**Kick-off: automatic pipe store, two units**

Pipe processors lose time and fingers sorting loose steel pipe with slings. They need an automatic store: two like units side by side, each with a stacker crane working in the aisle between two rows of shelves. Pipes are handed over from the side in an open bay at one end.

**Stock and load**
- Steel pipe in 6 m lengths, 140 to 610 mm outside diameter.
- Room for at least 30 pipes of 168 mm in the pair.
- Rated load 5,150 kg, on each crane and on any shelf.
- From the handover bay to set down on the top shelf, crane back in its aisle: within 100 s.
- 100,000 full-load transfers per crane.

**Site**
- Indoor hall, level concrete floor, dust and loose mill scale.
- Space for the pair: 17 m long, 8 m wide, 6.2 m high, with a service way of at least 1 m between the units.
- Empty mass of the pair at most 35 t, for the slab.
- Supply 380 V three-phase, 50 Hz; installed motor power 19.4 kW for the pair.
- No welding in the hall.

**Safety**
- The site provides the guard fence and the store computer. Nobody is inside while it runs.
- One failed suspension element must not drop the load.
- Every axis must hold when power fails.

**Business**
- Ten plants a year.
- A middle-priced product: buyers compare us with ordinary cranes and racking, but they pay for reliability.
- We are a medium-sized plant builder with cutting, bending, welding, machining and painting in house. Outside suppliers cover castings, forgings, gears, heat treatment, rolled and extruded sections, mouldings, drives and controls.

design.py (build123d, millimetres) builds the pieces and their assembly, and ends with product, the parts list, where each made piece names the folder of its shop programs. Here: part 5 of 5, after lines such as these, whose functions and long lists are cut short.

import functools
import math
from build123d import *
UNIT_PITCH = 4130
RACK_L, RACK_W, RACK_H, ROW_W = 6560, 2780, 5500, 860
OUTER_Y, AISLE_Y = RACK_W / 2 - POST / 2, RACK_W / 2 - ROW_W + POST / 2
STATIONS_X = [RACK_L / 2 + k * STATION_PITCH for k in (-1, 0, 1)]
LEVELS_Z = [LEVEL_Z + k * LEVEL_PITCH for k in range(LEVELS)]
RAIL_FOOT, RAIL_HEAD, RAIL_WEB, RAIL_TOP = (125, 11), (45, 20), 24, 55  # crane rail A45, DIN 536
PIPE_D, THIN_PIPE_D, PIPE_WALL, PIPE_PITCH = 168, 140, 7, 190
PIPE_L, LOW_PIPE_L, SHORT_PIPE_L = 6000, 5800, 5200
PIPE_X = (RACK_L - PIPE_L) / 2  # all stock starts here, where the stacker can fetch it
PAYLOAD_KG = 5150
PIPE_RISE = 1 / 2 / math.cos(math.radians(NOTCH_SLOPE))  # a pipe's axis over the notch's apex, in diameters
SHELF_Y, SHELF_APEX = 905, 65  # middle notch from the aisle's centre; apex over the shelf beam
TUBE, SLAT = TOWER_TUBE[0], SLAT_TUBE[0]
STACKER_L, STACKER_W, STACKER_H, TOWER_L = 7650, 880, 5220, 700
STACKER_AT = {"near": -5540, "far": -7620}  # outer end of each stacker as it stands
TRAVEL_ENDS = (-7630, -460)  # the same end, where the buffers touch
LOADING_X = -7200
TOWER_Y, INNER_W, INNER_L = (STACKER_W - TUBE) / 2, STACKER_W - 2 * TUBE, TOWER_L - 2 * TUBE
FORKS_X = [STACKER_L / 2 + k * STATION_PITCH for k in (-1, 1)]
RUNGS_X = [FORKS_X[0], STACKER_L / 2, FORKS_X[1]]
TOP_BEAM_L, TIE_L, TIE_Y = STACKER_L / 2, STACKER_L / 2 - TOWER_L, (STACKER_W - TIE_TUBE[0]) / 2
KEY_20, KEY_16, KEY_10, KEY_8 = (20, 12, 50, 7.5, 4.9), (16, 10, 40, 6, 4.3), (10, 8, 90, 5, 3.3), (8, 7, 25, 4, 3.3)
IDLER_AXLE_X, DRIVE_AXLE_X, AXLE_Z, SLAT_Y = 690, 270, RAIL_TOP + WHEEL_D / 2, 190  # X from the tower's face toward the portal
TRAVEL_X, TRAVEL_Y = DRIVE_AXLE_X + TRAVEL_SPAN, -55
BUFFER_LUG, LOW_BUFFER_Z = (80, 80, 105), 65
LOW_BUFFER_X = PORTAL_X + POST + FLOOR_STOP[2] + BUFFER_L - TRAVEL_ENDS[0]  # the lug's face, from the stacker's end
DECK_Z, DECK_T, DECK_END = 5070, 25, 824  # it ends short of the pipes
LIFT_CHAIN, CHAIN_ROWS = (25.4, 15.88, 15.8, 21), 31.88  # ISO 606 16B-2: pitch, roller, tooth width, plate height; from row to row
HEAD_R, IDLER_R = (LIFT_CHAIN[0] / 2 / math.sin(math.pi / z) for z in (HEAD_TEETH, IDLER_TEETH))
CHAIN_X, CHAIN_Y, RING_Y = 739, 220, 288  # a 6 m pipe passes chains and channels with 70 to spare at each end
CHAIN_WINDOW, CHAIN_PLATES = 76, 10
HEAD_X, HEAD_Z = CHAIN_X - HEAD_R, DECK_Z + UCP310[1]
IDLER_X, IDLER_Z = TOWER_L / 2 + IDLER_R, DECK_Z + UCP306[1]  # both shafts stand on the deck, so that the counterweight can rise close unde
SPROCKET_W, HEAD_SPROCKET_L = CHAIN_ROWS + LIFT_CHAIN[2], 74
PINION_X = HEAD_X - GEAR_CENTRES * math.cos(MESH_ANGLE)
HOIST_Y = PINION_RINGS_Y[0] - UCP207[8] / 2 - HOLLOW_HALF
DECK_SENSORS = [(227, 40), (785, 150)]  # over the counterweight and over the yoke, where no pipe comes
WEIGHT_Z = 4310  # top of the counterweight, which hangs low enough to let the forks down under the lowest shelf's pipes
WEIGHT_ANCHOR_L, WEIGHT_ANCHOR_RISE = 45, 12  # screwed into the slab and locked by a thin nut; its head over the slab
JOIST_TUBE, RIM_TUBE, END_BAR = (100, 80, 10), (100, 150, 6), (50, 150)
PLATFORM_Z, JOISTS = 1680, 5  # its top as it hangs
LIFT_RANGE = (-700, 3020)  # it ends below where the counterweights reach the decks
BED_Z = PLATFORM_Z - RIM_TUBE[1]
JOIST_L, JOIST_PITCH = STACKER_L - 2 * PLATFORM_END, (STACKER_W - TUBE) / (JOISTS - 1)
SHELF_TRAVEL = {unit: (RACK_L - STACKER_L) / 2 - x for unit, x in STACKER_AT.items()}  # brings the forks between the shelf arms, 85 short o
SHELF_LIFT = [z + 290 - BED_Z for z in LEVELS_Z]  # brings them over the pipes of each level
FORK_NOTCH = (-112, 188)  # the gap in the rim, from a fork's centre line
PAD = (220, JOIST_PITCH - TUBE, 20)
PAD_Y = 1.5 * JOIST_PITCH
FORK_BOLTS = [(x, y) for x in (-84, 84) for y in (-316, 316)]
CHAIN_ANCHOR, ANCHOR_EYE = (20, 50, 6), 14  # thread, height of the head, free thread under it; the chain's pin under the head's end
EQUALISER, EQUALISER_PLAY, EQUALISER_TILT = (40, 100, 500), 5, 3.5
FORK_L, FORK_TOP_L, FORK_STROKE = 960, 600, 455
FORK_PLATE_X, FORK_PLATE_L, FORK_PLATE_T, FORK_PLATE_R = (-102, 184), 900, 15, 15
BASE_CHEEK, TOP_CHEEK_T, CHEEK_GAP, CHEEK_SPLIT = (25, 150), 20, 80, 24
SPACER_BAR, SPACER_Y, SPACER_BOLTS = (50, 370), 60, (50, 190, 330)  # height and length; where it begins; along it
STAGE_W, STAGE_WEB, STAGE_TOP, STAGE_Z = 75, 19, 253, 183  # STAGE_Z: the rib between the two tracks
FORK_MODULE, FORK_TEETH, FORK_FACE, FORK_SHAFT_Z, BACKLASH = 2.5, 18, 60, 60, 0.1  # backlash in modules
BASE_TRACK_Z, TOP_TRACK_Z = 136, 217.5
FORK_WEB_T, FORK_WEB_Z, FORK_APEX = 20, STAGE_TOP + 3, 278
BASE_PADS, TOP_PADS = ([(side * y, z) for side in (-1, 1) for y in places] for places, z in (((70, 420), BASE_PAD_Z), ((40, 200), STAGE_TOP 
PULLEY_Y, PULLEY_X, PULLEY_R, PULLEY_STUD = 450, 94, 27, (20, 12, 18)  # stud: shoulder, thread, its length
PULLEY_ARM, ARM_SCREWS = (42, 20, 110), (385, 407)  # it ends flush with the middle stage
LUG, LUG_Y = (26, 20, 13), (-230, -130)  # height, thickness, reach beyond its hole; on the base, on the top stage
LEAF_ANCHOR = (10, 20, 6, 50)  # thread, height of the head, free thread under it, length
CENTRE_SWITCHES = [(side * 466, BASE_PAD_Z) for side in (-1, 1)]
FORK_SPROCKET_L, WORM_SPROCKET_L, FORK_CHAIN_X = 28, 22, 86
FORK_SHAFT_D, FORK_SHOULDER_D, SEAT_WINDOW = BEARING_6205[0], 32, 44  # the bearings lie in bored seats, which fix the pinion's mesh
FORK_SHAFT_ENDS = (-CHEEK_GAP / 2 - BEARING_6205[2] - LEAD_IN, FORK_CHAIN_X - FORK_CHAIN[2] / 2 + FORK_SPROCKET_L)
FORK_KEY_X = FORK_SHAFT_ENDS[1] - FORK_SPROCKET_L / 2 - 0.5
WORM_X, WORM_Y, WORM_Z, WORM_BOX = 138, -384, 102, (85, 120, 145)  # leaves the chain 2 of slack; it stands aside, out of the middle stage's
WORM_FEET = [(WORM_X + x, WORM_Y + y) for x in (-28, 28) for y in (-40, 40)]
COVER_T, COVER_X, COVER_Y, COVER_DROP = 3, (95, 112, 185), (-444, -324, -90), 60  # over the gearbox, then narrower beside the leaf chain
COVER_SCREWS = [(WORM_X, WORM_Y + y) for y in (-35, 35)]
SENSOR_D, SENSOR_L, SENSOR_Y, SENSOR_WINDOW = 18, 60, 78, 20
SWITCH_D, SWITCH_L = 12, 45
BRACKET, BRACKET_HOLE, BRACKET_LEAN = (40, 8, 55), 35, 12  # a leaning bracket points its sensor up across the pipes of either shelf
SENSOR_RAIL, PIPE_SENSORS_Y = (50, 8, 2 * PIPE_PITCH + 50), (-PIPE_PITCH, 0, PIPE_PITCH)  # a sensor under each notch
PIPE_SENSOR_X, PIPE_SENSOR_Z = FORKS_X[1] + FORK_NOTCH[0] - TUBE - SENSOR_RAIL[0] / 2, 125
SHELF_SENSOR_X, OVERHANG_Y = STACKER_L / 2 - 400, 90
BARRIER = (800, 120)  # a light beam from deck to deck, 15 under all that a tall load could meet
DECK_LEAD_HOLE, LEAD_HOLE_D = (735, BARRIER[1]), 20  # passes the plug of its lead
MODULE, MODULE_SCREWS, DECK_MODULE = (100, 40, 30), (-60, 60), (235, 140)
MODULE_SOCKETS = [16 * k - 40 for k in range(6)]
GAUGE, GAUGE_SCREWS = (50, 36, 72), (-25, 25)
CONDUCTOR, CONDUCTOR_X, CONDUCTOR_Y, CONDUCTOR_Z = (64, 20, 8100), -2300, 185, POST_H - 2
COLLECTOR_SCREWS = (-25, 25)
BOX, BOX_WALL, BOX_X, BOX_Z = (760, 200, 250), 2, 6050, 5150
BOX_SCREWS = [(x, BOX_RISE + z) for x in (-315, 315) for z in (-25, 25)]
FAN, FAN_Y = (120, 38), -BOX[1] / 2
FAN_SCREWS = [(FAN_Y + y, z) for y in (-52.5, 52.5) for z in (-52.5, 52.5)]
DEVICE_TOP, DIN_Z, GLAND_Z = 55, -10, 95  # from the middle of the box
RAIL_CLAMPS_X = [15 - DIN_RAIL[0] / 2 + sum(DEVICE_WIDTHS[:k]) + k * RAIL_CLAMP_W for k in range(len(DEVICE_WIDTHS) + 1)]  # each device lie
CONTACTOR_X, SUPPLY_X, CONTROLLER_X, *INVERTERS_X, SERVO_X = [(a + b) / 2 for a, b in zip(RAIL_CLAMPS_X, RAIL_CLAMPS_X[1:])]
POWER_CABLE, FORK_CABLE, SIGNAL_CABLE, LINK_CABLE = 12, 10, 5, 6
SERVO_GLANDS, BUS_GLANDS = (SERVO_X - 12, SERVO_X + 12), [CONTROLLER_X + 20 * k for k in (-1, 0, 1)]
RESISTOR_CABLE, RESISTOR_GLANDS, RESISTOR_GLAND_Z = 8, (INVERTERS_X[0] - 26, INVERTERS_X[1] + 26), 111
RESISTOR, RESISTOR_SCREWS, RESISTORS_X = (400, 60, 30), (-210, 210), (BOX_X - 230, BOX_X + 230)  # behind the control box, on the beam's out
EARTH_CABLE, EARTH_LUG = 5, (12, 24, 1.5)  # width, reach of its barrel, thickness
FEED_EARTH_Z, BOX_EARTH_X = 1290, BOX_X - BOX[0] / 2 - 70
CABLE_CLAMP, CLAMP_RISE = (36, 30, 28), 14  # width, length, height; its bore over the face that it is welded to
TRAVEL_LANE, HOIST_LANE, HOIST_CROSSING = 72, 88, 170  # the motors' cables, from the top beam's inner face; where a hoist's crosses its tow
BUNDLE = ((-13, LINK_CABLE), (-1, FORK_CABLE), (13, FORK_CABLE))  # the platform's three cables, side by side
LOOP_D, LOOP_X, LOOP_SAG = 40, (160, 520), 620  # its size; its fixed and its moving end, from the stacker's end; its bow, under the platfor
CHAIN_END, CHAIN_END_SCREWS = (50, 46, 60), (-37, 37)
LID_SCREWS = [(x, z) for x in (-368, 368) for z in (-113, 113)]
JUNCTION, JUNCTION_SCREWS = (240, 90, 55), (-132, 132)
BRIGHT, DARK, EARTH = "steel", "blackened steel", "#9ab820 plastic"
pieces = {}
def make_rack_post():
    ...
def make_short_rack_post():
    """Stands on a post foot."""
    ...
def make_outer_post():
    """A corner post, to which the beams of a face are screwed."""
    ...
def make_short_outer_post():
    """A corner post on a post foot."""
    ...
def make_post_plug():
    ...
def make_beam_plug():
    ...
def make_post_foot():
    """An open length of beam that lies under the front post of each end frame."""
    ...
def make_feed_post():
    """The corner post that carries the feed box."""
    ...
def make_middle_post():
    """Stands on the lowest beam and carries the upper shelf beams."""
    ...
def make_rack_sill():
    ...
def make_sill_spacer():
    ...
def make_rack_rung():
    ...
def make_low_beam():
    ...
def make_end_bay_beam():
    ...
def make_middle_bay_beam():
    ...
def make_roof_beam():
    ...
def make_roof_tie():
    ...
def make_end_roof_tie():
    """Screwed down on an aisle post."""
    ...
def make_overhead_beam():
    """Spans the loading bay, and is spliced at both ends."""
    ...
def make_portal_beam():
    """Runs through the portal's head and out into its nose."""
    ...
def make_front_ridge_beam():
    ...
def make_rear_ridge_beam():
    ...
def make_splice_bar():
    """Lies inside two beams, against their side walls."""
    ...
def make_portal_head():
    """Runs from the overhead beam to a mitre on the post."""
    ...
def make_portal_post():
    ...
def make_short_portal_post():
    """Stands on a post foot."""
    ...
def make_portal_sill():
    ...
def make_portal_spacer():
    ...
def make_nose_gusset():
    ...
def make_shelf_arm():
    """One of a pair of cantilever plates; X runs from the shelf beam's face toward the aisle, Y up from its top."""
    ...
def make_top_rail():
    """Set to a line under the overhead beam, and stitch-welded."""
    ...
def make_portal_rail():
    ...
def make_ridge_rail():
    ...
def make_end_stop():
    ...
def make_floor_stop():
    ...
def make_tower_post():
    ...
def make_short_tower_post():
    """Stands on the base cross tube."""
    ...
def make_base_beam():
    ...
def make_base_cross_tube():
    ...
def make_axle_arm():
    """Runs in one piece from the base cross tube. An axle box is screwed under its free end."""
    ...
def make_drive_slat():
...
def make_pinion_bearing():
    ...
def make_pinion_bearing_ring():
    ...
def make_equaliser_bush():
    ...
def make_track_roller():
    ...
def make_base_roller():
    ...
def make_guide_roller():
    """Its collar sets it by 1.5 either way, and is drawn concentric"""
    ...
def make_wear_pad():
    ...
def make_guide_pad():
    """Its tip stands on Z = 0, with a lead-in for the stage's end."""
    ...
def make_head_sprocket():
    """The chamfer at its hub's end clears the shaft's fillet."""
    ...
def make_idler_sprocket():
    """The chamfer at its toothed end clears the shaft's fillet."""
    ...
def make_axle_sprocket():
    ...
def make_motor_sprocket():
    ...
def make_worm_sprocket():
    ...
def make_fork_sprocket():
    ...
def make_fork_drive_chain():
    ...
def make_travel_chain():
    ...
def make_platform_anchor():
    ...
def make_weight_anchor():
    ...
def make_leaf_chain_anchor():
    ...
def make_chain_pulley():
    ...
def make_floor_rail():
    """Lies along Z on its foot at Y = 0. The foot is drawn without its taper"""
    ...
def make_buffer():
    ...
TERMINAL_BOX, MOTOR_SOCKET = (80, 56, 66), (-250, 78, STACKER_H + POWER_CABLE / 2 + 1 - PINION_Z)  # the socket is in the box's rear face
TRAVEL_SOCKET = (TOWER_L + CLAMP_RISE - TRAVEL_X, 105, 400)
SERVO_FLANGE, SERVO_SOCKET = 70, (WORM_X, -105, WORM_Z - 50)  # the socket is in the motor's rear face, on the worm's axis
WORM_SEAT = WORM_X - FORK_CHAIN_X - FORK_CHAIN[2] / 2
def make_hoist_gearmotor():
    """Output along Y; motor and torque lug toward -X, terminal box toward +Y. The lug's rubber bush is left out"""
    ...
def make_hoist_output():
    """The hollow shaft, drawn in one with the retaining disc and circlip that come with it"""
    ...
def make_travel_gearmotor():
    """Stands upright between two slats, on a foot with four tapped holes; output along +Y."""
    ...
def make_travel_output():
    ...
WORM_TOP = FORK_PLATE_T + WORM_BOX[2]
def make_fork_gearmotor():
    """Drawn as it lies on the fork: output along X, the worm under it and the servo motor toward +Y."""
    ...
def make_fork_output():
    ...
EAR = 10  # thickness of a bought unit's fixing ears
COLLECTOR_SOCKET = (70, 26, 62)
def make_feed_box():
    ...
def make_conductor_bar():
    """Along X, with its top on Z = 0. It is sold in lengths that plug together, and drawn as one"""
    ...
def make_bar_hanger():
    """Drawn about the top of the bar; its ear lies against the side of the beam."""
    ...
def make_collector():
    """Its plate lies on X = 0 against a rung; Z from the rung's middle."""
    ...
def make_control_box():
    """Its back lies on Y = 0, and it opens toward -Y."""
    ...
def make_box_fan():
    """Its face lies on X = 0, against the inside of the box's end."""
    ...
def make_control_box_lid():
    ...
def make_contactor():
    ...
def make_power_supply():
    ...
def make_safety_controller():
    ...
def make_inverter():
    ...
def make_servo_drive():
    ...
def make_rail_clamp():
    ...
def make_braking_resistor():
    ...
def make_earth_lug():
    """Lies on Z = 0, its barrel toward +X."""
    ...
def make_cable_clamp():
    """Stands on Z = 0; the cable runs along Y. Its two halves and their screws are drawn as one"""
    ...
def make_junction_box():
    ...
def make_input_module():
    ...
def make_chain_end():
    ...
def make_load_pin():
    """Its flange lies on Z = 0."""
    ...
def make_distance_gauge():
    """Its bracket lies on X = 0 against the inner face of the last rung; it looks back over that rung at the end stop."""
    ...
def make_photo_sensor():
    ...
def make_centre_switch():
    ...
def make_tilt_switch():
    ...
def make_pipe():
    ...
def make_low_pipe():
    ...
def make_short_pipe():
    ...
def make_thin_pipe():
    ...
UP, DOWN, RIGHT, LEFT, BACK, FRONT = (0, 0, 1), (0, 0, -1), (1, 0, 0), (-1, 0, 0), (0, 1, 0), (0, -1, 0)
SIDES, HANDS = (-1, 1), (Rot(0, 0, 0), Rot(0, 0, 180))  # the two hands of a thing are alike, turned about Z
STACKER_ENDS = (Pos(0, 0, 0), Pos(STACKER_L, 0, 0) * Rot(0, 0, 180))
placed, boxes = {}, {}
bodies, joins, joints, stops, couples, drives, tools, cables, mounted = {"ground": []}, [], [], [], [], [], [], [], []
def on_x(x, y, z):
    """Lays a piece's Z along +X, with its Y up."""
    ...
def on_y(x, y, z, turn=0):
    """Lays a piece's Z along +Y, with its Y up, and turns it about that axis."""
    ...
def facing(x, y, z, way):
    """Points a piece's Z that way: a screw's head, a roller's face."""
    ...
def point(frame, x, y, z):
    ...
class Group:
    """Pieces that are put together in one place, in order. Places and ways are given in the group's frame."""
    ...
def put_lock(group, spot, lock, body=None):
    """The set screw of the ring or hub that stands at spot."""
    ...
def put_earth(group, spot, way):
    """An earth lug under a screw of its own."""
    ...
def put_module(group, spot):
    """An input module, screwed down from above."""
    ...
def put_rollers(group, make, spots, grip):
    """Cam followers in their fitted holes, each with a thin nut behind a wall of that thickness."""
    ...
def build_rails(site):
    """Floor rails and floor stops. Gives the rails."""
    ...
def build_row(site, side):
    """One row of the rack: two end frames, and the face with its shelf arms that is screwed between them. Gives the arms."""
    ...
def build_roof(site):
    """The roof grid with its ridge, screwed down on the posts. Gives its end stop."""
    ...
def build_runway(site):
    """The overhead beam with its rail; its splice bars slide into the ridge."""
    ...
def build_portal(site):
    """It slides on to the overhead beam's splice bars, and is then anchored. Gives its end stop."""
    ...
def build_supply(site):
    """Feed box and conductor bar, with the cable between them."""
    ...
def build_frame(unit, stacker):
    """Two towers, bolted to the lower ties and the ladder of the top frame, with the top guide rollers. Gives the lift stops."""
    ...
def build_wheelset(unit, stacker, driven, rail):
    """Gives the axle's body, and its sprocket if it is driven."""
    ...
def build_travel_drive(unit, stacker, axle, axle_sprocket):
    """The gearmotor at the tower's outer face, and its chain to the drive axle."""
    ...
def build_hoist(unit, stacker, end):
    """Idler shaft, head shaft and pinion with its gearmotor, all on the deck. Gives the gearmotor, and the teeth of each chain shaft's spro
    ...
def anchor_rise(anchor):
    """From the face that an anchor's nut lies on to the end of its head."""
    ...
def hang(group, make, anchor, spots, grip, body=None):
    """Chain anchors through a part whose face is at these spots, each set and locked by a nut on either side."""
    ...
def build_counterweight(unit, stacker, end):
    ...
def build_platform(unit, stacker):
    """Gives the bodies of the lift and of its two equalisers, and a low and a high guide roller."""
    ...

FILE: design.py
def build_fork(unit, stacker, lift, n):
    """One telescopic fork; the top stages of both forks run in step as one axis. Gives its gearmotor and the cheeks that the pipes lie on."""
    name, top_body = f"{unit} fork {n + 1}", f"{unit} forks"
    stage, pinion_body, worm_body = f"{name} middle stage", f"{name} pinion", f"{name} worm wheel"
    fork = Group(name, stacker.frame * Pos(FORKS_X[n], 0, BED_Z), lift)
    strands, cheek_at = (STAGE_Z - PULLEY_R, STAGE_Z + PULLEY_R), on_x(CHEEK_GAP / 2, 0, 0)

    def fitted_cheek(side, level):
        """A base cheek (level 0) or a top cheek with its lug, guide pads, rollers and chain anchor."""
        make, t, lug, pads, roller, places = (
            (make_base_cheek, BASE_CHEEK[0], make_chain_lug, BASE_PADS, make_base_roller, BASE_CHEEK_ROLLERS),
            (make_top_cheek, TOP_CHEEK_T, make_top_chain_lug, TOP_PADS, make_track_roller, TOP_CHEEK_ROLLERS))[level]
        group = Group(f"{name} {('base', 'top')[level]} cheek {1 + (side > 0)}", fork.frame * HANDS[side < 0], (lift, top_body)[level])
        cheek = group.put(make, cheek_at)
        group.put(lug, Plane((CHEEK_GAP / 2 + t, LUG_Y[level], strands[level]), x_dir=UP, z_dir=RIGHT).location, RIGHT, weld=cheek)
        group.put(make_guide_pad, [facing(CHEEK_GAP / 2, *at, LEFT) for at in pads], RIGHT)
        put_rollers(group, roller, [facing(CHEEK_GAP / 2, *at, LEFT) for at in places], t)
        hang(group, make_leaf_chain_anchor, LEAF_ANCHOR, [facing(PULLEY_X, LUG_Y[level] + LUG[1] / 2, strands[level], BACK)], LUG[1])
        if not level:
            seat = cheek_at * Pos(0, FORK_SHAFT_Z, 0)
            group.put_unit((make_pinion_bearing, seat, lift), (make_pinion_bearing_ring, seat, pinion_body), LEFT)
        return group, cheek[0]

    def put_base_cheek(side):
        fork.take(fitted_cheek(side, 0)[0], [(side * 200, 0, 0)])
        fork.put(make_bolt_m16x50, [facing(side * (CHEEK_GAP / 2 + BASE_CHEEK[0]), *at, (side, 0, 0)) for at in BASE_CHEEK_BOLTS], (side, 0, 0))

    plate = fork.put(make_fork_plate, Pos(0, 0, 0))
    fork.put(make_cheek_spacer, [hand * on_y(0, SPACER_Y, FORK_PLATE_T + SPACER_BAR[0] / 2) for hand in HANDS], weld=plate)
    put_base_cheek(-1)
    fork.put(make_centre_switch, [facing(-CHEEK_GAP / 2, *at, RIGHT) for at in CENTRE_SWITCHES], LEFT)
    middle = fork.put(make_middle_stage, Pos(0, 0, STAGE_Z) * Rot(0, 0, 90), RIGHT, stage)
    shaft_at = on_x(0, 0, FORK_SHAFT_Z) * Rot(0, 0, 90)
    pinion = fork.put(make_fork_pinion, shaft_at, RIGHT, pinion_body)
    put_base_cheek(1)
    fork.put(make_key_8, shaft_at * Pos(FORK_SHAFT_D / 2 - KEY_8[3], 0, FORK_KEY_X), [(0, 0, 15), (200, 0, 0)], pinion_body)
    hub = shaft_at * Pos(0, 0, FORK_SHAFT_ENDS[1] - FORK_SPROCKET_L)
    large = fork.put(make_fork_sprocket, hub, RIGHT, pinion_body)
    put_lock(fork, hub, FORK_SPROCKET_LOCK, pinion_body)

    worm = Group(f"{name} drive", fork.frame, worm_body)
    output_at = Plane((WORM_X, WORM_Y, WORM_Z), x_dir=UP, z_dir=LEFT).location
    motor = worm.put_unit((make_fork_gearmotor, Pos(0, 0, 0), lift), (make_fork_output, output_at, worm_body), UP)
    hub = output_at * Pos(0, 0, WORM_SEAT)
    small = worm.put(make_worm_sprocket, hub, LEFT)
    put_lock(worm, hub, WORM_SPROCKET_LOCK)
    fork.take(worm, RIGHT)
    fork.put(make_countersunk_screw, [facing(x, y, 0, DOWN) for x, y in WORM_FEET], DOWN)
    chain = fork.put(make_fork_drive_chain, on_x(FORK_CHAIN_X, 0, FORK_SHAFT_Z) * Rot(0, 0, math.degrees(math.atan((WORM_Z - FORK_SHAFT_Z) / WORM_Y))), "wound")

    top = Group(f"{name} top stage", fork.frame, top_body)
    top.put(make_top_web, on_y(0, -FORK_TOP_L / 2, FORK_WEB_Z + FORK_WEB_T / 2))
    saddles, arms = [], []
    for side in (1, -1):
        group, cheek = fitted_cheek(side, 1)
        top.take(group, (side, 0, 0))
        top.put(make_screw_m10x40, [facing(side * (CHEEK_GAP / 2 + TOP_CHEEK_T), *at, (side, 0, 0)) for at in TOP_CHEEK_SCREWS], (side, 0, 0))
        saddles.append(cheek)
    fork.take(top, [(0, FORK_L, 0)])
    for hand, way in zip(HANDS, (RIGHT, LEFT)):
        face = STAGE_W / 2 + PULLEY_ARM[0]
        arms += fork.put(make_pulley_arm, hand * on_y(face - PULLEY_ARM[0] / 2, ARM_Y, STAGE_Z), way, stage)
        fork.put(make_screw_m10x60, [hand * facing(face, y, STAGE_Z, RIGHT) for y in ARM_SCREWS], way, stage)
        fork.put(make_chain_pulley, hand * facing(face, PULLEY_Y, STAGE_Z, RIGHT), way, stage)
    fork.put(make_drive_cover, Pos(0, 0, WORM_TOP))
    fork.put(make_screw_m8x12, [Pos(x, y, WORM_TOP + COVER_T) for x, y in COVER_SCREWS])
    stacker.take(fork, [(0, 0, 300), (0, -1500, 0)])
    stacker.put(make_screw_m12x35, [facing(FORKS_X[n] + x, y, BED_Z - PAD[2], DOWN) for x, y in FORK_BOLTS], [(0, 0, -400)], lift)

    stroke = [-FORK_STROKE, FORK_STROKE]
    fork.joint(stage, "slide", lift, (0, 0, BASE_TRACK_Z), BACK, range=stroke)
    fork.joint(pinion_body, "hinge", lift, (0, 0, FORK_SHAFT_Z), LEFT)
    fork.joint(worm_body, "hinge", lift, (WORM_X, WORM_Y, WORM_Z), LEFT)
    stops.extend({"joint": top_body, "at": 2 * at, "between": [cheek, arm]} for at, cheek, arm in zip(reversed(stroke), saddles, arms))
    couples.append({"follows": pinion_body, "drive": stage, "ratio": 360 / (math.pi * FORK_MODULE * FORK_TEETH), "between": pinion + middle})
    couples.append({"follows": worm_body, "drive": pinion_body, "between": small + large, "belt": chain[0]})
    couples.append({"follows": stage, "drive": top_body, "ratio": 0.5, "cable": True})
    for side in SIDES:
        x, turn = side * PULLEY_X, side * PULLEY_Y
        marks = [(lift, side * (LUG_Y[0] + LUG[1] / 2 + anchor_rise(LEAF_ANCHOR)), strands[0], (0, side, 0)), (stage, turn, strands[0], (0, side, 0)), (stage, turn + side * PULLEY_R, STAGE_Z, UP),
                 (stage, turn, strands[1], (0, -side, 0)), (top_body, side * (LUG_Y[1] + LUG[1] / 2 + anchor_rise(LEAF_ANCHOR)), strands[1], (0, -side, 0))]
        cables.append({"d": 8, "finish": DARK, "through": [[body, point(fork.frame, x, y, z), list(way)] for body, y, z, way in marks]})
    return motor, saddles


def lift_chains(stacker, lift, equaliser, shafts, weight, end):
    """Two roller chains 16B-2: from the equaliser up past the platform's yoke, over both shafts and down to the counterweight."""
    origin = 0 if end > 0 else STACKER_L
    slope = math.atan2(HEAD_Z - IDLER_Z, HEAD_X - IDLER_X) + math.asin((HEAD_R - IDLER_R) / math.hypot(HEAD_X - IDLER_X, HEAD_Z - IDLER_Z))
    over, frame = math.pi / 2 + slope, stacker.body
    wrapped = [(body, HEAD_X, HEAD_Z, HEAD_R, a) for body, a in ((frame, 0), (shafts[0], over / 2), (frame, over))]
    wrapped += [(body, IDLER_X, IDLER_Z, IDLER_R, a) for body, a in ((frame, over), (shafts[1], (over + math.pi) / 2), (frame, math.pi))]
    eye = PLATFORM_Z - (END_BAR[1] - EQUALISER[1]) / 2 + anchor_rise(CHAIN_ANCHOR) - ANCHOR_EYE
    marks = [(equaliser, CHAIN_X, eye, 0), (lift, CHAIN_X, eye + 4 * LIFT_CHAIN[0], 0),  # the first links stand upright over the yoke, and ride with the platform
             *((body, x + r * math.cos(a), z + r * math.sin(a), a) for body, x, z, r, a in wrapped),
             (weight, TOWER_L / 2, WEIGHT_Z + WEIGHT_ANCHOR_RISE + CHAIN_ANCHOR[1] - ANCHOR_EYE, math.pi)]
    for y in [side * CHAIN_Y + k * (SPROCKET_W + CHAIN_PLATES + 1) / 2 for side in SIDES for k in (-1, 0, 1)]:  # each chain as its three rows of link plates
        cables.append({"d": CHAIN_PLATES, "finish": DARK, "through": [
            [body, point(stacker.frame, origin + end * x, y, z), [round(-end * math.sin(a), 4), 0, round(math.cos(a), 4)]] for body, x, z, a in marks]})


def build_buffers(stacker):
    """Gives the top buffer of each end."""
    tops = []
    for end, way in zip(STACKER_ENDS, (LEFT, RIGHT)):
        tops += stacker.put(make_buffer, end * facing(0, 0, STACKER_H - TUBE / 2, LEFT), way)
        stacker.put(make_buffer, [end * facing(LOW_BUFFER_X, side * TIE_Y, LOW_BUFFER_Z, LEFT) for side in SIDES], [(30 * way[0], 0, 0), (0, 0, -200)])
    return tops


def build_tower_sensors(stacker, end):
    """The travel limit, both lift limits and one end of the height barrier, with their input module. Gives the socket of its bus cable."""
    origin, inward, z, under = 0 if end > 0 else STACKER_L, (end, 0, 0), STACKER_H - TUBE / 2, DECK_Z - DECK_T
    limit, beam, lying = TUBE - 25, BARRIER[0] + 15, DECK_Z + SIGNAL_CABLE / 2 + 1
    stacker.put(make_photo_sensor, facing(origin + end * limit, SENSOR_Y, z, (-end, 0, 0)), [(end * 60, 0, 0), (0, 0, 300)])
    stacker.put(make_photo_sensor, [facing(origin + end * x, y, under, DOWN) for x, y in DECK_SENSORS])
    stacker.put(make_photo_sensor, facing(origin + end * beam, BARRIER[1], under - BRACKET_HOLE, inward), inward)
    put_module(stacker, Pos(origin + end * DECK_MODULE[0], DECK_MODULE[1], DECK_Z))
    (low_x, low_y), (top_x, top_y), tail, riser, lanes = *DECK_SENSORS, under + SENSOR_L, TOWER_L / 2 - 10, (158, 170)
    at = [DECK_MODULE[0] + x for x in MODULE_SOCKETS]
    leads = {
        0: [(limit + SENSOR_L, SENSOR_Y, z), (at[0], SENSOR_Y, z)],
        2: [(low_x, low_y, tail), (low_x, low_y, z)],
        4: [(top_x, top_y, tail), (top_x, top_y, tail + 25), (top_x - 35, top_y + 10, tail + 25), (top_x - 35, top_y + 10, lying), (HEAD_X, lanes[1], lying), (riser, lanes[1], lying),
            (riser, lanes[1], z), (at[4], lanes[1] + 8, z)],
        5: [(beam - SENSOR_L, BARRIER[1], under - BRACKET_HOLE), (*DECK_LEAD_HOLE, under - BRACKET_HOLE), (*DECK_LEAD_HOLE, lying + 14), (HEAD_X - 20, lanes[0], lying), (riser, lanes[0], lying),
            (riser, lanes[0], z), (at[5] + 30, DECK_MODULE[1], z)]}
    if end < 0:
        leads[1] = [(TUBE + GAUGE[0] / 2, GAUGE[1] / 2, z + 35), (TUBE + GAUGE[0] / 2, 50, z + 35), (at[1], 50, z)]
    sockets = [(origin + end * x, DECK_MODULE[1]) for x in at]
    for n, lead in leads.items():
        stacker.cable(SIGNAL_CABLE, *[(origin + end * x, y, high) for x, y, high in lead], (*sockets[n], z), (*sockets[n], DECK_Z + MODULE[2]))
    return sockets[3]

def build_electrics(unit, stacker, lift):
    """Control box, collector, sensors and energy chain, with their cables."""
    z = STACKER_H - TUBE / 2
    stacker.put(make_distance_gauge, Pos(STACKER_L - TUBE, 0, z) * Rot(0, 0, 180))
    stacker.put(make_screw_m6x20, [facing(STACKER_L - TUBE - EAR, y, z, LEFT) for y in GAUGE_SCREWS], [(-30, 0, 0)])
    sockets = [build_tower_sensors(stacker, end) for end in (1, -1)]
    chain_ends = [facing(STACKER_L - x, TOWER_Y, at, DOWN) for x, at in zip(LOOP_X, (DECK_Z - TUBE, PLATFORM_Z))]
    for spot, body in zip(chain_ends, (stacker.body, lift)):
        stacker.put(make_chain_end, spot, BACK, body)
        stacker.put(make_screw_m6x20, [spot * Pos(x, 0, EAR) for x in CHAIN_END_SCREWS], DOWN, body)
    rung = RUNGS_X[-1] + TUBE / 2
    stacker.put(make_collector, Pos(rung, CONDUCTOR_Y, z), [(40, 0, 0), (0, 0, 300)])
    stacker.put(make_screw_m6x20, [facing(rung + EAR, CONDUCTOR_Y + y, z, RIGHT) for y in COLLECTOR_SCREWS], [(130, 0, 0), (0, 0, -300)])

    box = Group(f"{unit} control box", stacker.frame * Pos(BOX_X, INNER_W / 2, BOX_Z), stacker.body)
    case = box.put(make_control_box, Pos(0, 0, 0), [(0, -100, 0), (0, 0, 400)])
    out = [(0, -220, 0), (0, 0, 400)]
    box.put(make_screw_m6x10, [facing(x, -BOX_WALL, at, FRONT) for x, at in BOX_SCREWS], out)
    for make, places in ((make_contactor, [CONTACTOR_X]), (make_power_supply, [SUPPLY_X]), (make_safety_controller, [CONTROLLER_X]), (make_inverter, INVERTERS_X), (make_servo_drive, [SERVO_X])):
        box.put(make, [Pos(x, 0, 0) for x in places], out, snap=case)
    box.put(make_rail_clamp, [Pos(x, 0, 0) for x in RAIL_CLAMPS_X], out, clamp=case, snap=case)
    box.put(make_box_fan, Pos(BOX[0] / 2 - BOX_WALL, 0, 0), [(-30, 0, 0), *out])
    box.put(make_screw_m5x12, [facing(BOX[0] / 2, y, at, RIGHT) for y, at in FAN_SCREWS], [(30, 0, 0), (0, 0, 400)])
    box.put(make_control_box_lid, Pos(0, 0, 0), [(0, -20, 0), (0, 0, 400)])
    box.put(make_screw_m5x12, [facing(x, -BOX[1], at, FRONT) for x, at in LID_SCREWS], [(0, -30, 0), (0, 0, 400)])
    stacker.steps += box.steps
    put_earth(stacker, facing(BOX_EARTH_X, INNER_W / 2, z, FRONT), FRONT)
    y, lug = INNER_W / 2 - EARTH_LUG[0] / 4, BOX_EARTH_X + EARTH_LUG[1]
    stacker.cable(EARTH_CABLE, (lug, y, z), (lug + 12, y, z), (lug + 32, y - 10, z), (BOX_X - BOX[0] / 2, y - 10, z), finish=EARTH)
    stacker.put(make_braking_resistor, [facing(x, STACKER_W / 2, z, BACK) for x in RESISTORS_X], BACK)
    stacker.put(make_screw_m6x20, [facing(x + at, STACKER_W / 2 + EAR, z, BACK) for x in RESISTORS_X for at in RESISTOR_SCREWS], BACK)
    for x in RESISTOR_GLANDS:
        y = TUBE + RESISTOR[2] / 2
        box.cable(RESISTOR_CABLE, (x, -50, DEVICE_TOP), (x, -50, RESISTOR_GLAND_Z), (x, y, RESISTOR_GLAND_Z), (x, y, RESISTOR[1] / 2))

    # Inside the box: mains from the contactor along the drives, 24 V to the controller, and its coil and bus outputs
    drives_x = [*INVERTERS_X, SERVO_X]
    links = [(a + 14, b - 14, -72, 30) for a, b in zip([CONTACTOR_X, *drives_x], drives_x)] + [(a + 14, b - 14, -105, 30) for a, b in zip([CONTROLLER_X, *drives_x], drives_x)]
    links += [(CONTACTOR_X, SUPPLY_X - 8, -88, 24), (SUPPLY_X + 12, CONTROLLER_X - 30, -88, 24), (CONTACTOR_X, CONTROLLER_X - 14, -105, 30)]
    fan_x = BOX[0] / 2 - BOX_WALL - FAN[1] / 2
    box.cable(SIGNAL_CABLE, (SUPPLY_X, -115, DEVICE_TOP), (SUPPLY_X, -115, GLAND_Z + 10), (fan_x, -115, GLAND_Z + 10), (fan_x, -115, FAN[0] / 2), finish="dark blue plastic")
    for a, b, y, rise in links:
        box.cable(LINK_CABLE, (a, y, DEVICE_TOP), (a, y, DEVICE_TOP + rise), (b, y, DEVICE_TOP + rise), (b, y, DEVICE_TOP), finish="dark blue plastic")

    def from_box(x, lane, way, d):
        """Up from a device, out through its gland and down on to the far top beam."""
        at, y, high = BOX_X + x, INNER_W / 2, BOX_Z + GLAND_Z
        return [(at, y - 50, BOX_Z + DEVICE_TOP), (at, y - 50, high), (at, y + lane, high), (at + way * 5 * d, y + lane, high), (at + way * 15 * d, y + lane, STACKER_H + d / 2 + 1)]

    lying, thin = STACKER_H + POWER_CABLE / 2 + 1, STACKER_H + LINK_CABLE / 2 + 1
    x, y, high = COLLECTOR_SOCKET
    stacker.cable(POWER_CABLE, *from_box(CONTACTOR_X, 55, -1, POWER_CABLE)[:3], (rung + x, INNER_W / 2 + 55, BOX_Z + GLAND_Z), (rung + x, 310, BOX_Z + GLAND_Z), (rung + x, 250, z + high),
                  (rung + x, CONDUCTOR_Y + y, z + high))
    for gland, origin, end in zip(INVERTERS_X, (0, STACKER_L), (1, -1)):  # across the tower behind the motor, and into its terminal box
        x, y = origin + end * HOIST_CROSSING, HOIST_Y + end * MOTOR_SOCKET[1]
        stacker.cable(POWER_CABLE, *from_box(gland, HOIST_LANE, -end, POWER_CABLE), (x, INNER_W / 2 + HOIST_LANE, lying), (x, y, lying), (origin + end * (PINION_X + MOTOR_SOCKET[0]), y, lying))
    x, y, high = STACKER_L + CLAMP_RISE, INNER_W / 2 + TRAVEL_LANE, AXLE_Z + TRAVEL_SOCKET[2]
    stacker.cable(POWER_CABLE, *from_box(INVERTERS_X[2], TRAVEL_LANE, 1, POWER_CABLE), (x + 10, y, lying), (x + 10, y, STACKER_H - 200), (x, y, STACKER_H - 400), (x, y, high), (x, TRAVEL_Y + TRAVEL_SOCKET[1], high))
    for gland, lane, way, (x, y) in zip(BUS_GLANDS[::2], (36, 36), SIDES, sockets):
        stacker.cable(LINK_CABLE, *from_box(gland, lane, way, LINK_CABLE), (x, INNER_W / 2 + lane, thin), (x, y, thin), (x, y, DECK_Z + MODULE[2]))

    # The platform's cables go over the top beam's edge into the energy chain, and from its moving end under the arm and between the joists to the junction box
    platform = Group(lift, stacker.frame * Pos(0, 0, BED_Z), lift)
    (fixed, moving), middle, face, over = (STACKER_L - x for x in LOOP_X), STACKER_L / 2, CHAIN_END[1] / 2, lying + POWER_CABLE + 2
    for (shift, d), gland, lane in zip(BUNDLE, (BUS_GLANDS[1], *SERVO_GLANDS), (43, 48, 59)):
        x, y, low = fixed - shift, STACKER_W / 2 + 10, DECK_Z - TUBE - CHAIN_END[2] / 2
        *start, last = from_box(gland, lane, 1, d)
        stacker.cable(d, *start, last, (x - 200, *last[1:]), (x - 100, last[1] - 15, over), (x, last[1] - 15, over), (x, y, over), (x, y, low), (x, TOWER_Y + face, low))
        x, y, high, drop, rise = moving + shift, PAD_Y + shift, RIM_TUBE[1] - CHAIN_END[2] / 2, STACKER_L - CHAIN_X, middle + 2 * shift
        platform.cable(d, (x, TOWER_Y - face, high), (x, y, high), (drop, y, high), (drop, y, -60), (rise, y, -60), (rise, y, 30), (rise, JUNCTION[1] / 2, 30))
    r, bow = (fixed - moving) / 2, PLATFORM_Z - LOOP_SAG
    marks = [(stacker.body, fixed, DECK_Z - TUBE - CHAIN_END[2], DOWN), (lift, fixed, bow + r, DOWN), (lift, fixed - r, bow, LEFT), (lift, moving, bow + r, UP), (lift, moving, PLATFORM_Z - CHAIN_END[2], UP)]
    cables.append({"d": LOOP_D, "finish": "black plastic", "through": [[body, point(stacker.frame, x, TOWER_Y, at), list(way)] for body, x, at, way in marks]})

    for fork_x, way in zip(FORKS_X, SIDES):
        x, y, high = fork_x + SERVO_SOCKET[0], *SERVO_SOCKET[1:]
        drop, over, lane, at = fork_x + FORK_NOTCH[1] + TUBE + 50, RIM_TUBE[1] + FORK_CABLE, -125, middle + way * 22
        platform.cable(FORK_CABLE, (x, y, high), (x, y + 45, high), (x, y + 45, over), (drop, lane, over), (drop, lane, -40), (at, lane, -40), (at, lane, 38), (at, -JUNCTION[1] / 2, 38))
        x, turn, rise = fork_x - CHEEK_GAP / 2 - SWITCH_L, fork_x + (FORK_PLATE_X[0] + FORK_NOTCH[0]) / 2, middle + way * 70
        for side, (y, high) in zip(SIDES, CENTRE_SWITCHES):
            platform.cable(SIGNAL_CABLE, (x, y, high), (turn, y, high), (turn, side * 70, high), (turn, side * 70, -30), (rise, side * 70, -30), (rise, side * 70, 25), (rise, side * JUNCTION[1] / 2, 25))
    x, end, lying = PIPE_SENSOR_X, JUNCTION[0] / 2, SIGNAL_CABLE / 2 + 1
    for y in PIPE_SENSORS_Y:
        platform.cable(SIGNAL_CABLE, (x, y, PIPE_SENSOR_Z - SENSOR_L / 2), (x, y, lying), (middle + 400, y, lying), (middle + end + 50, y / 8, 30), (middle + end, y / 8, 30))
    x, low = SHELF_SENSOR_X, -JOIST_TUBE[1] - BRACKET_HOLE
    for side in SIDES:
        platform.cable(SIGNAL_CABLE, (x, side * (TOWER_Y - SENSOR_L / 2), low), (x, side * PAD_Y, low), (x, side * PAD_Y, 30), (middle - end - 80, side * 15, 30), (middle - end, side * 15, 30))
    x, y = middle + JUNCTION_SCREWS[0], EARTH_LUG[1] - JOIST_PITCH
    platform.cable(EARTH_CABLE, (x, y, 3), (x, y + 20, 3), (x - 28, -80, 25), (x - 28, -30, 25), (middle - end, -30, 25), finish=EARTH)


def build_unit(unit, y, load):
    """One store with its stacker; load is what lies on the platform: piece, diameter, distance from the stacker's end, notches."""
    site = Group(unit, Pos(0, y, 0), "ground")
    rail = build_rails(site)
    rows = [build_row(site, side) for side in SIDES]

    travel = f"{unit} travel"
    stacker = Group(f"{unit} stacker", site.frame * Pos(STACKER_AT[unit], 0, 0), travel)
    reach = [x - STACKER_AT[unit] for x in TRAVEL_ENDS]
    stacker.joint(travel, "slide", "ground", (STACKER_L / 2, 0, RAIL_TOP), RIGHT, range=reach)
    lift_stops = build_frame(unit, stacker)
    build_wheelset(unit, stacker, False, rail)
    build_travel_drive(unit, stacker, *build_wheelset(unit, stacker, True, rail))
    hoists = [build_hoist(unit, stacker, end) for end in (1, -1)]
    weights = [build_counterweight(unit, stacker, end) for end in (1, -1)]
    lift, equalisers, rollers = build_platform(unit, stacker)
    forks = f"{unit} forks"
    stacker.joint(forks, "slide", lift, (STACKER_L / 2, 0, BED_Z + TOP_TRACK_Z), BACK, range=[-2 * FORK_STROKE, 2 * FORK_STROKE],
                  after={travel: SHELF_TRAVEL[unit], lift: SHELF_LIFT[1]})
    servos, saddles = zip(*[build_fork(unit, stacker, lift, n) for n in range(len(FORKS_X))])
    buffers = build_buffers(stacker)
    build_electrics(unit, stacker, lift)
    site.take(stacker, UP)
    rear_stop = build_roof(site)
    build_runway(site)
    end_stops = build_portal(site) + rear_stop
    build_supply(site)

    stops.extend({"joint": travel, "at": at, "between": list(pair)} for at, *pair in zip(reach, buffers, end_stops))
    stops.extend({"joint": lift, "at": at, "between": list(pair)} for at, *pair in zip(LIFT_RANGE, rollers, lift_stops))
    for (_, shafts), weight, equaliser, end in zip(hoists, weights, equalisers, (1, -1)):
        for body, teeth in shafts.items():
            couples.append({"follows": body, "drive": lift, "ratio": 360 / (teeth * LIFT_CHAIN[0]), "cable": True})
        couples.append({"follows": weight, "drive": lift, "ratio": -1, "cable": True})
        lift_chains(stacker, lift, equaliser, list(shafts), weight, end)
    # Each hoist gives 400 N m, by 80 to 18 on to sprockets of 105, less 3% in the gears and 4% in the chains; 1.5 times that at the peak. The rated load asks 57 kN as it speeds up.
    drives.append({"joint": lift, "by": hoists[0][0], "rated": 63000, "peak": 94000, "speed": 70, "brake": True})
    # Each servo gives 82 N m, by 18 to 12 on to a pinion of 45, less 8%; the leaf chains halve the force and double the speed. The rated load asks 3.2 kN.
    drives.append({"joint": forks, "by": servos[0], "rated": 5000, "peak": 8000, "speed": 155, "brake": True})

    make, d, start, lanes = load
    seat = BED_Z + FORK_APEX + PIPE_RISE * d
    site.put(make, [on_x(STACKER_AT[unit] + start, k * PIPE_PITCH, seat) for k in lanes], [(0, 0, 60), (-2 * STACKER_L, 0, 0)], forks, rests=sum(saddles, []))
    tools.append({"on": saddles[0][0], "at": point(stacker.frame, STACKER_L / 2, 0, seat), "payload_kg": PAYLOAD_KG})
    for side, arms in zip(SIDES, rows):
        for level, z in enumerate(LEVELS_Z):
            for k in (1, 0, -1):
                lane = SHELF_Y + k * PIPE_PITCH
                site.put(make_pipe if level else make_low_pipe, on_x(PIPE_X, side * lane, z + SHELF_APEX + PIPE_RISE * PIPE_D),
                         [(0, 0, 240), (0, side * ((OUTER_Y + AISLE_Y) / 2 - lane), 0), (RACK_L, 0, 0)], rests=arms)
    return site.steps


def copies(make):
    return [place * make() for place in placed[make]]


if __name__ == "__main__":
    order = build_unit("near", 0, (make_thin_pipe, THIN_PIPE_D, (STACKER_L - PIPE_L) / 2, (-1, 0))) + build_unit("far", UNIT_PITCH, (make_short_pipe, PIPE_D, 1540, (-1, 0, 1)))

    assembly = Compound(children=[
        *copies(make_rack_post),  # Rack post
        *copies(make_short_rack_post),  # Short rack post
        *copies(make_outer_post),  # Outer post
        *copies(make_short_outer_post),  # Short outer post
        *copies(make_post_plug),  # Post plug
        *copies(make_beam_plug),  # Beam plug
        *copies(make_post_foot),  # Post foot
        *copies(make_feed_post),  # Feed post
        *copies(make_middle_post),  # Middle post
        *copies(make_rack_sill),  # Rack sill
        *copies(make_sill_spacer),  # Sill spacer
        *copies(make_rack_rung),  # Rack rung
        *copies(make_low_beam),  # Low beam
        *copies(make_end_bay_beam),  # End bay beam
        *copies(make_middle_bay_beam),  # Middle bay beam
        *copies(make_roof_beam),  # Roof beam
        *copies(make_roof_tie),  # Roof tie
        *copies(make_end_roof_tie),  # End roof tie
        *copies(make_overhead_beam),  # Overhead beam
        *copies(make_portal_beam),  # Portal beam
        *copies(make_front_ridge_beam),  # Front ridge beam
        *copies(make_rear_ridge_beam),  # Rear ridge beam
        *copies(make_splice_bar),  # Splice bar
        *copies(make_portal_head),  # Portal head
        *copies(make_portal_post),  # Portal post
        *copies(make_short_portal_post),  # Short portal post
        *copies(make_portal_sill),  # Portal sill
        *copies(make_portal_spacer),  # Portal spacer
        *copies(make_nose_gusset),  # Nose gusset
        *copies(make_shelf_arm),  # Shelf arm
        *copies(make_top_rail),  # Top rail
        *copies(make_portal_rail),  # Portal rail
        *copies(make_ridge_rail),  # Ridge rail
        *copies(make_end_stop),  # End stop
        *copies(make_floor_stop),  # Floor stop
        *copies(make_tower_post),  # Tower post
        *copies(make_short_tower_post),  # Short tower post
        *copies(make_base_beam),  # Base beam
        *copies(make_base_cross_tube),  # Base cross tube
        *copies(make_axle_arm),  # Axle arm
        *copies(make_drive_slat),  # Drive slat
        *copies(make_centre_slat),  # Centre slat
        *copies(make_torque_slat),  # Torque slat
        *copies(make_slat_link),  # Slat link
        *copies(make_axle_bearer),  # Axle bearer
        *copies(make_motor_hanger),  # Motor hanger
        *copies(make_motor_plate),  # Motor plate
        *copies(make_buffer_lug),  # Buffer lug
        *copies(make_lower_tie),  # Lower tie
        *copies(make_tie_spigot),  # Tie spigot
        *copies(make_tower_plug),  # Tower plug
        *copies(make_top_beam),  # Top beam
        *copies(make_top_box_beam),  # Top box beam
        *copies(make_top_rung),  # Top rung
        *copies(make_end_rung),  # End rung
        *copies(make_deck_beam),  # Deck beam
        *copies(make_roller_block),  # Roller block
        *copies(make_roller_holder),  # Roller holder
        *copies(make_guide_channel),  # Guide channel
        *copies(make_lift_stop),  # Lift stop
        *copies(make_weight_guide),  # Weight guide
        *copies(make_weight_stop),  # Weight stop
        *copies(make_sensor_bracket),  # Sensor bracket
        *copies(make_hoist_deck),  # Hoist deck
        *copies(make_pinion_plinth),  # Pinion plinth
        *copies(make_chain_keeper),  # Chain keeper
        *copies(make_idler_axle),  # Idler axle
        *copies(make_axle_box),  # Axle box
        *copies(make_drive_axle),  # Drive axle
        *copies(make_travel_wheel),  # Travel wheel
        *copies(make_head_shaft),  # Head shaft
        *copies(make_hoist_gear),  # Hoist gear
        *copies(make_hoist_pinion),  # Hoist pinion
        *copies(make_idler_shaft),  # Idler shaft
        *copies(make_weight_slab),  # Weight slab
        *copies(make_weight_foot),  # Weight foot
        *copies(make_guide_shoe),  # Guide shoe
        *copies(make_platform_joist),  # Platform joist
        *copies(make_deep_joist),  # Deep joist
        *copies(make_joist_cap),  # Joist cap
        *copies(make_outer_rim),  # Outer rim
        *copies(make_middle_rim),  # Middle rim
        *copies(make_inner_rim),  # Inner rim
        *copies(make_platform_cross_tube),  # Platform cross tube
        *copies(make_sensor_rail),  # Sensor rail
        *copies(make_platform_end_beam),  # Platform end beam
        *copies(make_fork_pad),  # Fork pad
        *copies(make_yoke_head),  # Yoke head
        *copies(make_yoke_leg),  # Yoke leg
        *copies(make_outer_yoke_leg),  # Outer yoke leg
        *copies(make_yoke_shim),  # Yoke shim
        *copies(make_equaliser),  # Equaliser
        *copies(make_equaliser_stop),  # Equaliser stop
        *copies(make_equaliser_cheek),  # Equaliser cheek
        *copies(make_leaning_bracket),  # Leaning bracket
        *copies(make_chain_arm),  # Chain arm
        *copies(make_yoke_tie),  # Yoke tie
        *copies(make_fork_plate),  # Fork plate
        *copies(make_cheek_spacer),  # Cheek spacer
        *copies(make_base_cheek),  # Base cheek
        *copies(make_top_cheek),  # Top cheek
        *copies(make_top_web),  # Top web
        *copies(make_chain_lug),  # Chain lug
        *copies(make_top_chain_lug),  # Top chain lug
        *copies(make_pulley_arm),  # Pulley arm
        *copies(make_middle_stage),  # Middle stage
        *copies(make_fork_pinion),  # Fork pinion
        *copies(make_drive_cover),  # Drive cover
        *copies(make_sill_anchor),  # Sill anchor
        *copies(make_portal_anchor),  # Portal anchor
        *copies(make_stop_anchor),  # Stop anchor
        *copies(make_rail_anchor),  # Rail anchor
        *copies(make_bolt_m20x150),  # Bolt M20x150
        *copies(make_bolt_m20x100),  # Bolt M20x100
        *copies(make_bolt_m16x50),  # Bolt M16x50
        *copies(make_bolt_m16x30),  # Bolt M16x30
        *copies(make_bolt_m14x40),  # Bolt M14x40
        *copies(make_flange_bolt),  # Flange bolt
        *copies(make_washer_16),  # Washer 16
        *copies(make_washer_14),  # Washer 14
        *copies(make_washer_10),  # Washer 10
        *copies(make_nut_m20),  # Nut M20
        *copies(make_nut_m10),  # Nut M10
        *copies(make_thin_nut_m20),  # Thin nut M20
        *copies(make_thin_nut_m24),  # Thin nut M24
        *copies(make_thin_nut_m30),  # Thin nut M30
        *copies(make_screw_m16x30),  # Screw M16x30
        *copies(make_screw_m12x35),  # Screw M12x35
        *copies(make_screw_m12x25),  # Screw M12x25
        *copies(make_axle_box_screw),  # Axle box screw, thread lock
        *copies(make_axle_arm_screw),  # Axle arm screw, thread lock
        *copies(make_screw_m10x120),  # Screw M10x120
        *copies(make_screw_m10x60),  # Screw M10x60
        *copies(make_screw_m10x40),  # Screw M10x40
        *copies(make_screw_m8x12),  # Screw M8x12
        *copies(make_screw_m6x20),  # Screw M6x20
        *copies(make_screw_m6x10),  # Screw M6x10
        *copies(make_screw_m5x12),  # Screw M5x12
        *copies(make_countersunk_screw),  # Countersunk screw M8x30
        *copies(make_set_screw_m10),  # Set screw M10
        *copies(make_set_screw_m6),  # Set screw M6
        *copies(make_key_20),  # Key 20
        *copies(make_low_key_18),  # Low key 18
        *copies(make_key_10),  # Key 10
        *copies(make_low_key_20),  # Low key 20
        *copies(make_key_16),  # Key 16
        *copies(make_key_8),  # Key 8
        *copies(make_head_block),  # Head block
        *copies(make_head_block_ring),  # Head block ring
        *copies(make_idler_block),  # Idler block

        *copies(make_idler_block_ring),  # Idler block ring
        *copies(make_pinion_block),  # Pinion block
        *copies(make_pinion_block_ring),  # Pinion block ring
        *copies(make_axle_bearing),  # Axle bearing
        *copies(make_axle_bearing_ring),  # Axle bearing ring
        *copies(make_pinion_bearing),  # Pinion bearing
        *copies(make_pinion_bearing_ring),  # Pinion bearing ring
        *copies(make_equaliser_bush),  # Equaliser bush
        *copies(make_track_roller),  # Track roller
        *copies(make_base_roller),  # Base roller
        *copies(make_guide_roller),  # Guide roller
        *copies(make_wear_pad),  # Wear pad
        *copies(make_guide_pad),  # Guide pad
        *copies(make_head_sprocket),  # Head sprocket
        *copies(make_idler_sprocket),  # Idler sprocket
        *copies(make_axle_sprocket),  # Axle sprocket
        *copies(make_motor_sprocket),  # Motor sprocket
        *copies(make_worm_sprocket),  # Worm sprocket
        *copies(make_fork_sprocket),  # Fork sprocket
        *copies(make_fork_drive_chain),  # Fork drive chain
        *copies(make_travel_chain),  # Travel chain
        *copies(make_platform_anchor),  # Platform anchor
        *copies(make_weight_anchor),  # Weight anchor
        *copies(make_leaf_chain_anchor),  # Leaf chain anchor
        *copies(make_chain_pulley),  # Chain pulley
        *copies(make_buffer),  # Buffer
        *copies(make_floor_rail),  # Floor rail
        *copies(make_hoist_gearmotor),  # Hoist gearmotor
        *copies(make_hoist_output),  # Hoist output
        *copies(make_travel_gearmotor),  # Travel gearmotor
        *copies(make_travel_output),  # Travel output
        *copies(make_fork_gearmotor),  # Fork gearmotor
        *copies(make_fork_output),  # Fork output
        *copies(make_feed_box),  # Feed box
        *copies(make_conductor_bar),  # Conductor bar
        *copies(make_bar_hanger),  # Bar hanger
        *copies(make_collector),  # Collector
        *copies(make_control_box),  # Control box
        *copies(make_box_fan),  # Box fan
        *copies(make_control_box_lid),  # Control box lid
        *copies(make_contactor),  # Contactor
        *copies(make_power_supply),  # Power supply
        *copies(make_safety_controller),  # Safety controller
        *copies(make_inverter),  # Inverter
        *copies(make_servo_drive),  # Servo drive
        *copies(make_rail_clamp),  # Rail clamp
        *copies(make_braking_resistor),  # Braking resistor
        *copies(make_earth_lug),  # Earth lug
        *copies(make_cable_clamp),  # Cable clamp
        *copies(make_junction_box),  # Junction box
        *copies(make_input_module),  # Input module
        *copies(make_chain_end),  # Chain end
        *copies(make_load_pin),  # Load pin
        *copies(make_distance_gauge),  # Distance gauge
        *copies(make_photo_sensor),  # Photo sensor
        *copies(make_centre_switch),  # Centre switch
        *copies(make_tilt_switch),  # Tilt switch
        *copies(make_pipe),  # Pipe
        *copies(make_low_pipe),  # Low pipe
        *copies(make_short_pipe),  # Short pipe
        *copies(make_thin_pipe),  # Thin pipe
    ])

    product = {
        "name": "Automatic pipe store with twin-tower stacker cranes, two units",
        "yearly": 10,
        # Sawn, laser-cut and flame-cut edges are broken 0.5 with a hand grinder before blasting and painting
        "pieces": pieces,
        "bodies": bodies,
        # Welds are MAG, with solid bars of 50 and more preheated. Wheels and gears are shrunk on, and keyed as well. Screws and studs in tapped holes, and the threaded sensors, are set in locking compound.
        "joins": joins,
        "joints": joints,
        "stops": stops,
        "couples": couples,
        "drives": drives,
        "tools": tools,
        # Electrics of each unit; the floor cabinet with the store's computer is left out, and talks to the stacker by radio.
        # 380 V three-phase, 17 A at work: socket of the feed box, its isolator, 25 A fuses and mains contactor, cable up the corner post, conductor bar (60 A),
        #   collector (40 A), cable to the control box, safety contactor (25 A), and from there to the three inverters and the twin servo drive.
        # 24 V, 10 A: the power supply, fed ahead of the safety contactor; for safety controller, contactor coil, fan, brakes, encoders, input modules and sensors.
        # Outer hoist, inner hoist (6.1 A each) and travel (4.9 A): inverters 1, 2 and 3 (14 A peak), each by one hybrid cable of 12
        #   with 4 x 2.5 mm2, a brake pair and the encoder's pairs. The hoists run as leader and follower, and stop if their encoders differ by 10 mm.
        # Lowering the rated load feeds 1.7 kW back from each hoist, for 52 s at most: into its braking resistor, by a cable of 8 with the cut-out's pair.
        # Forks (2.4 A each): the twin servo drive (9 A peak), each by a hybrid cable of 10 through the energy chain and the junction box.
        # Brakes: closed by springs, lifted by the brake outputs of their drives.
        # Inputs of the safety controller come by three bus cables of 6, which carry 24 V too; each sensor has its own lead of 5.
        #   Module on each deck: travel limit, top limit (over the yoke), bottom limit (over the counterweight), one end of the height barrier; on the inner one the distance gauge.
        #   Junction box, through the energy chain: four centre switches, three pipe sensors, two sensors that see whether a shelf is free, and the bus to both end beams.
        #   Module on each end beam: load pin, two tilt switches, and two sensors that look out for a pipe's end beyond the deck's edge.
        # Lift: a load pin stops raising at 110% of its share and lowering when the chains go slack; a tilt switch finds a broken or stretched chain;
        #   the height barrier stops raising when a tall load nears the top frame, which for a pipe of 610 is 190 above where it clears the top shelf.
        # Travel: each limit sensor has two ranges. At 900 from its stop the speed must be falling, and 25 past the working place it is the final limit.
        # Stop circuit: the button on the feed box drops its mains contactor; the controller drops the safety contactor and the drives' torque
        #   at a limit or when the radio link fails. Either way every brake closes. Travel is blocked unless the forks are centred, and they don't draw in a pipe that overhangs.
        #   The site's guard fence is left out; its gate switches and further stop buttons lie in series with that button
        # Earth: the fourth pole of the conductor bar and a core of every power cable; rack, stacker frame and platform each have their own lug and screw.
        # Cables that lie on a beam or joist are tied to it; the ties are left out
        "cables": cables,
        "order": order,
        "show": [
            {"move": {"near travel": SHELF_TRAVEL["near"], "near lift": SHELF_LIFT[1] + 100, "far forks": -SHELF_Y}, "seconds": 1.4},
            {"move": {"near forks": -SHELF_Y, "far forks": 0}, "seconds": 0.9},
            {"move": {"near lift": SHELF_LIFT[1] - 70, "far travel": SHELF_TRAVEL["far"] / 3, "far lift": SHELF_LIFT[2] / 3}, "seconds": 0.5},
            {"move": {"near forks": 0, "far travel": SHELF_TRAVEL["far"], "far lift": SHELF_LIFT[2]}, "seconds": 1},
            {"move": {"near travel": LOADING_X - STACKER_AT["near"], "near lift": LIFT_RANGE[0] + 50, "far forks": -SHELF_Y}, "seconds": 1.5},
            {"move": {"near forks": -SHELF_Y, "far lift": SHELF_LIFT[2] - 70}, "seconds": 0.9}],
        "stands": False,
        # Sills, rails and floor stops are levelled, anchored and grouted; the grout is left out, and the posts and feet stand on the floor
        "mounted": mounted,
        "carries": [{"on": [f"Top cheek-{n + 1}" for n in range(2 * len(FORKS_X))], "newtons": round(9.81 * PAYLOAD_KG)},
                    {"on": [f"Shelf arm-{n + 1}" for n in range(2 * len(STATIONS_X))], "newtons": round(9.81 * PAYLOAD_KG)}],
        "spec": {"grams": 30000000, "volts": 380, "watts": 19400},
    }
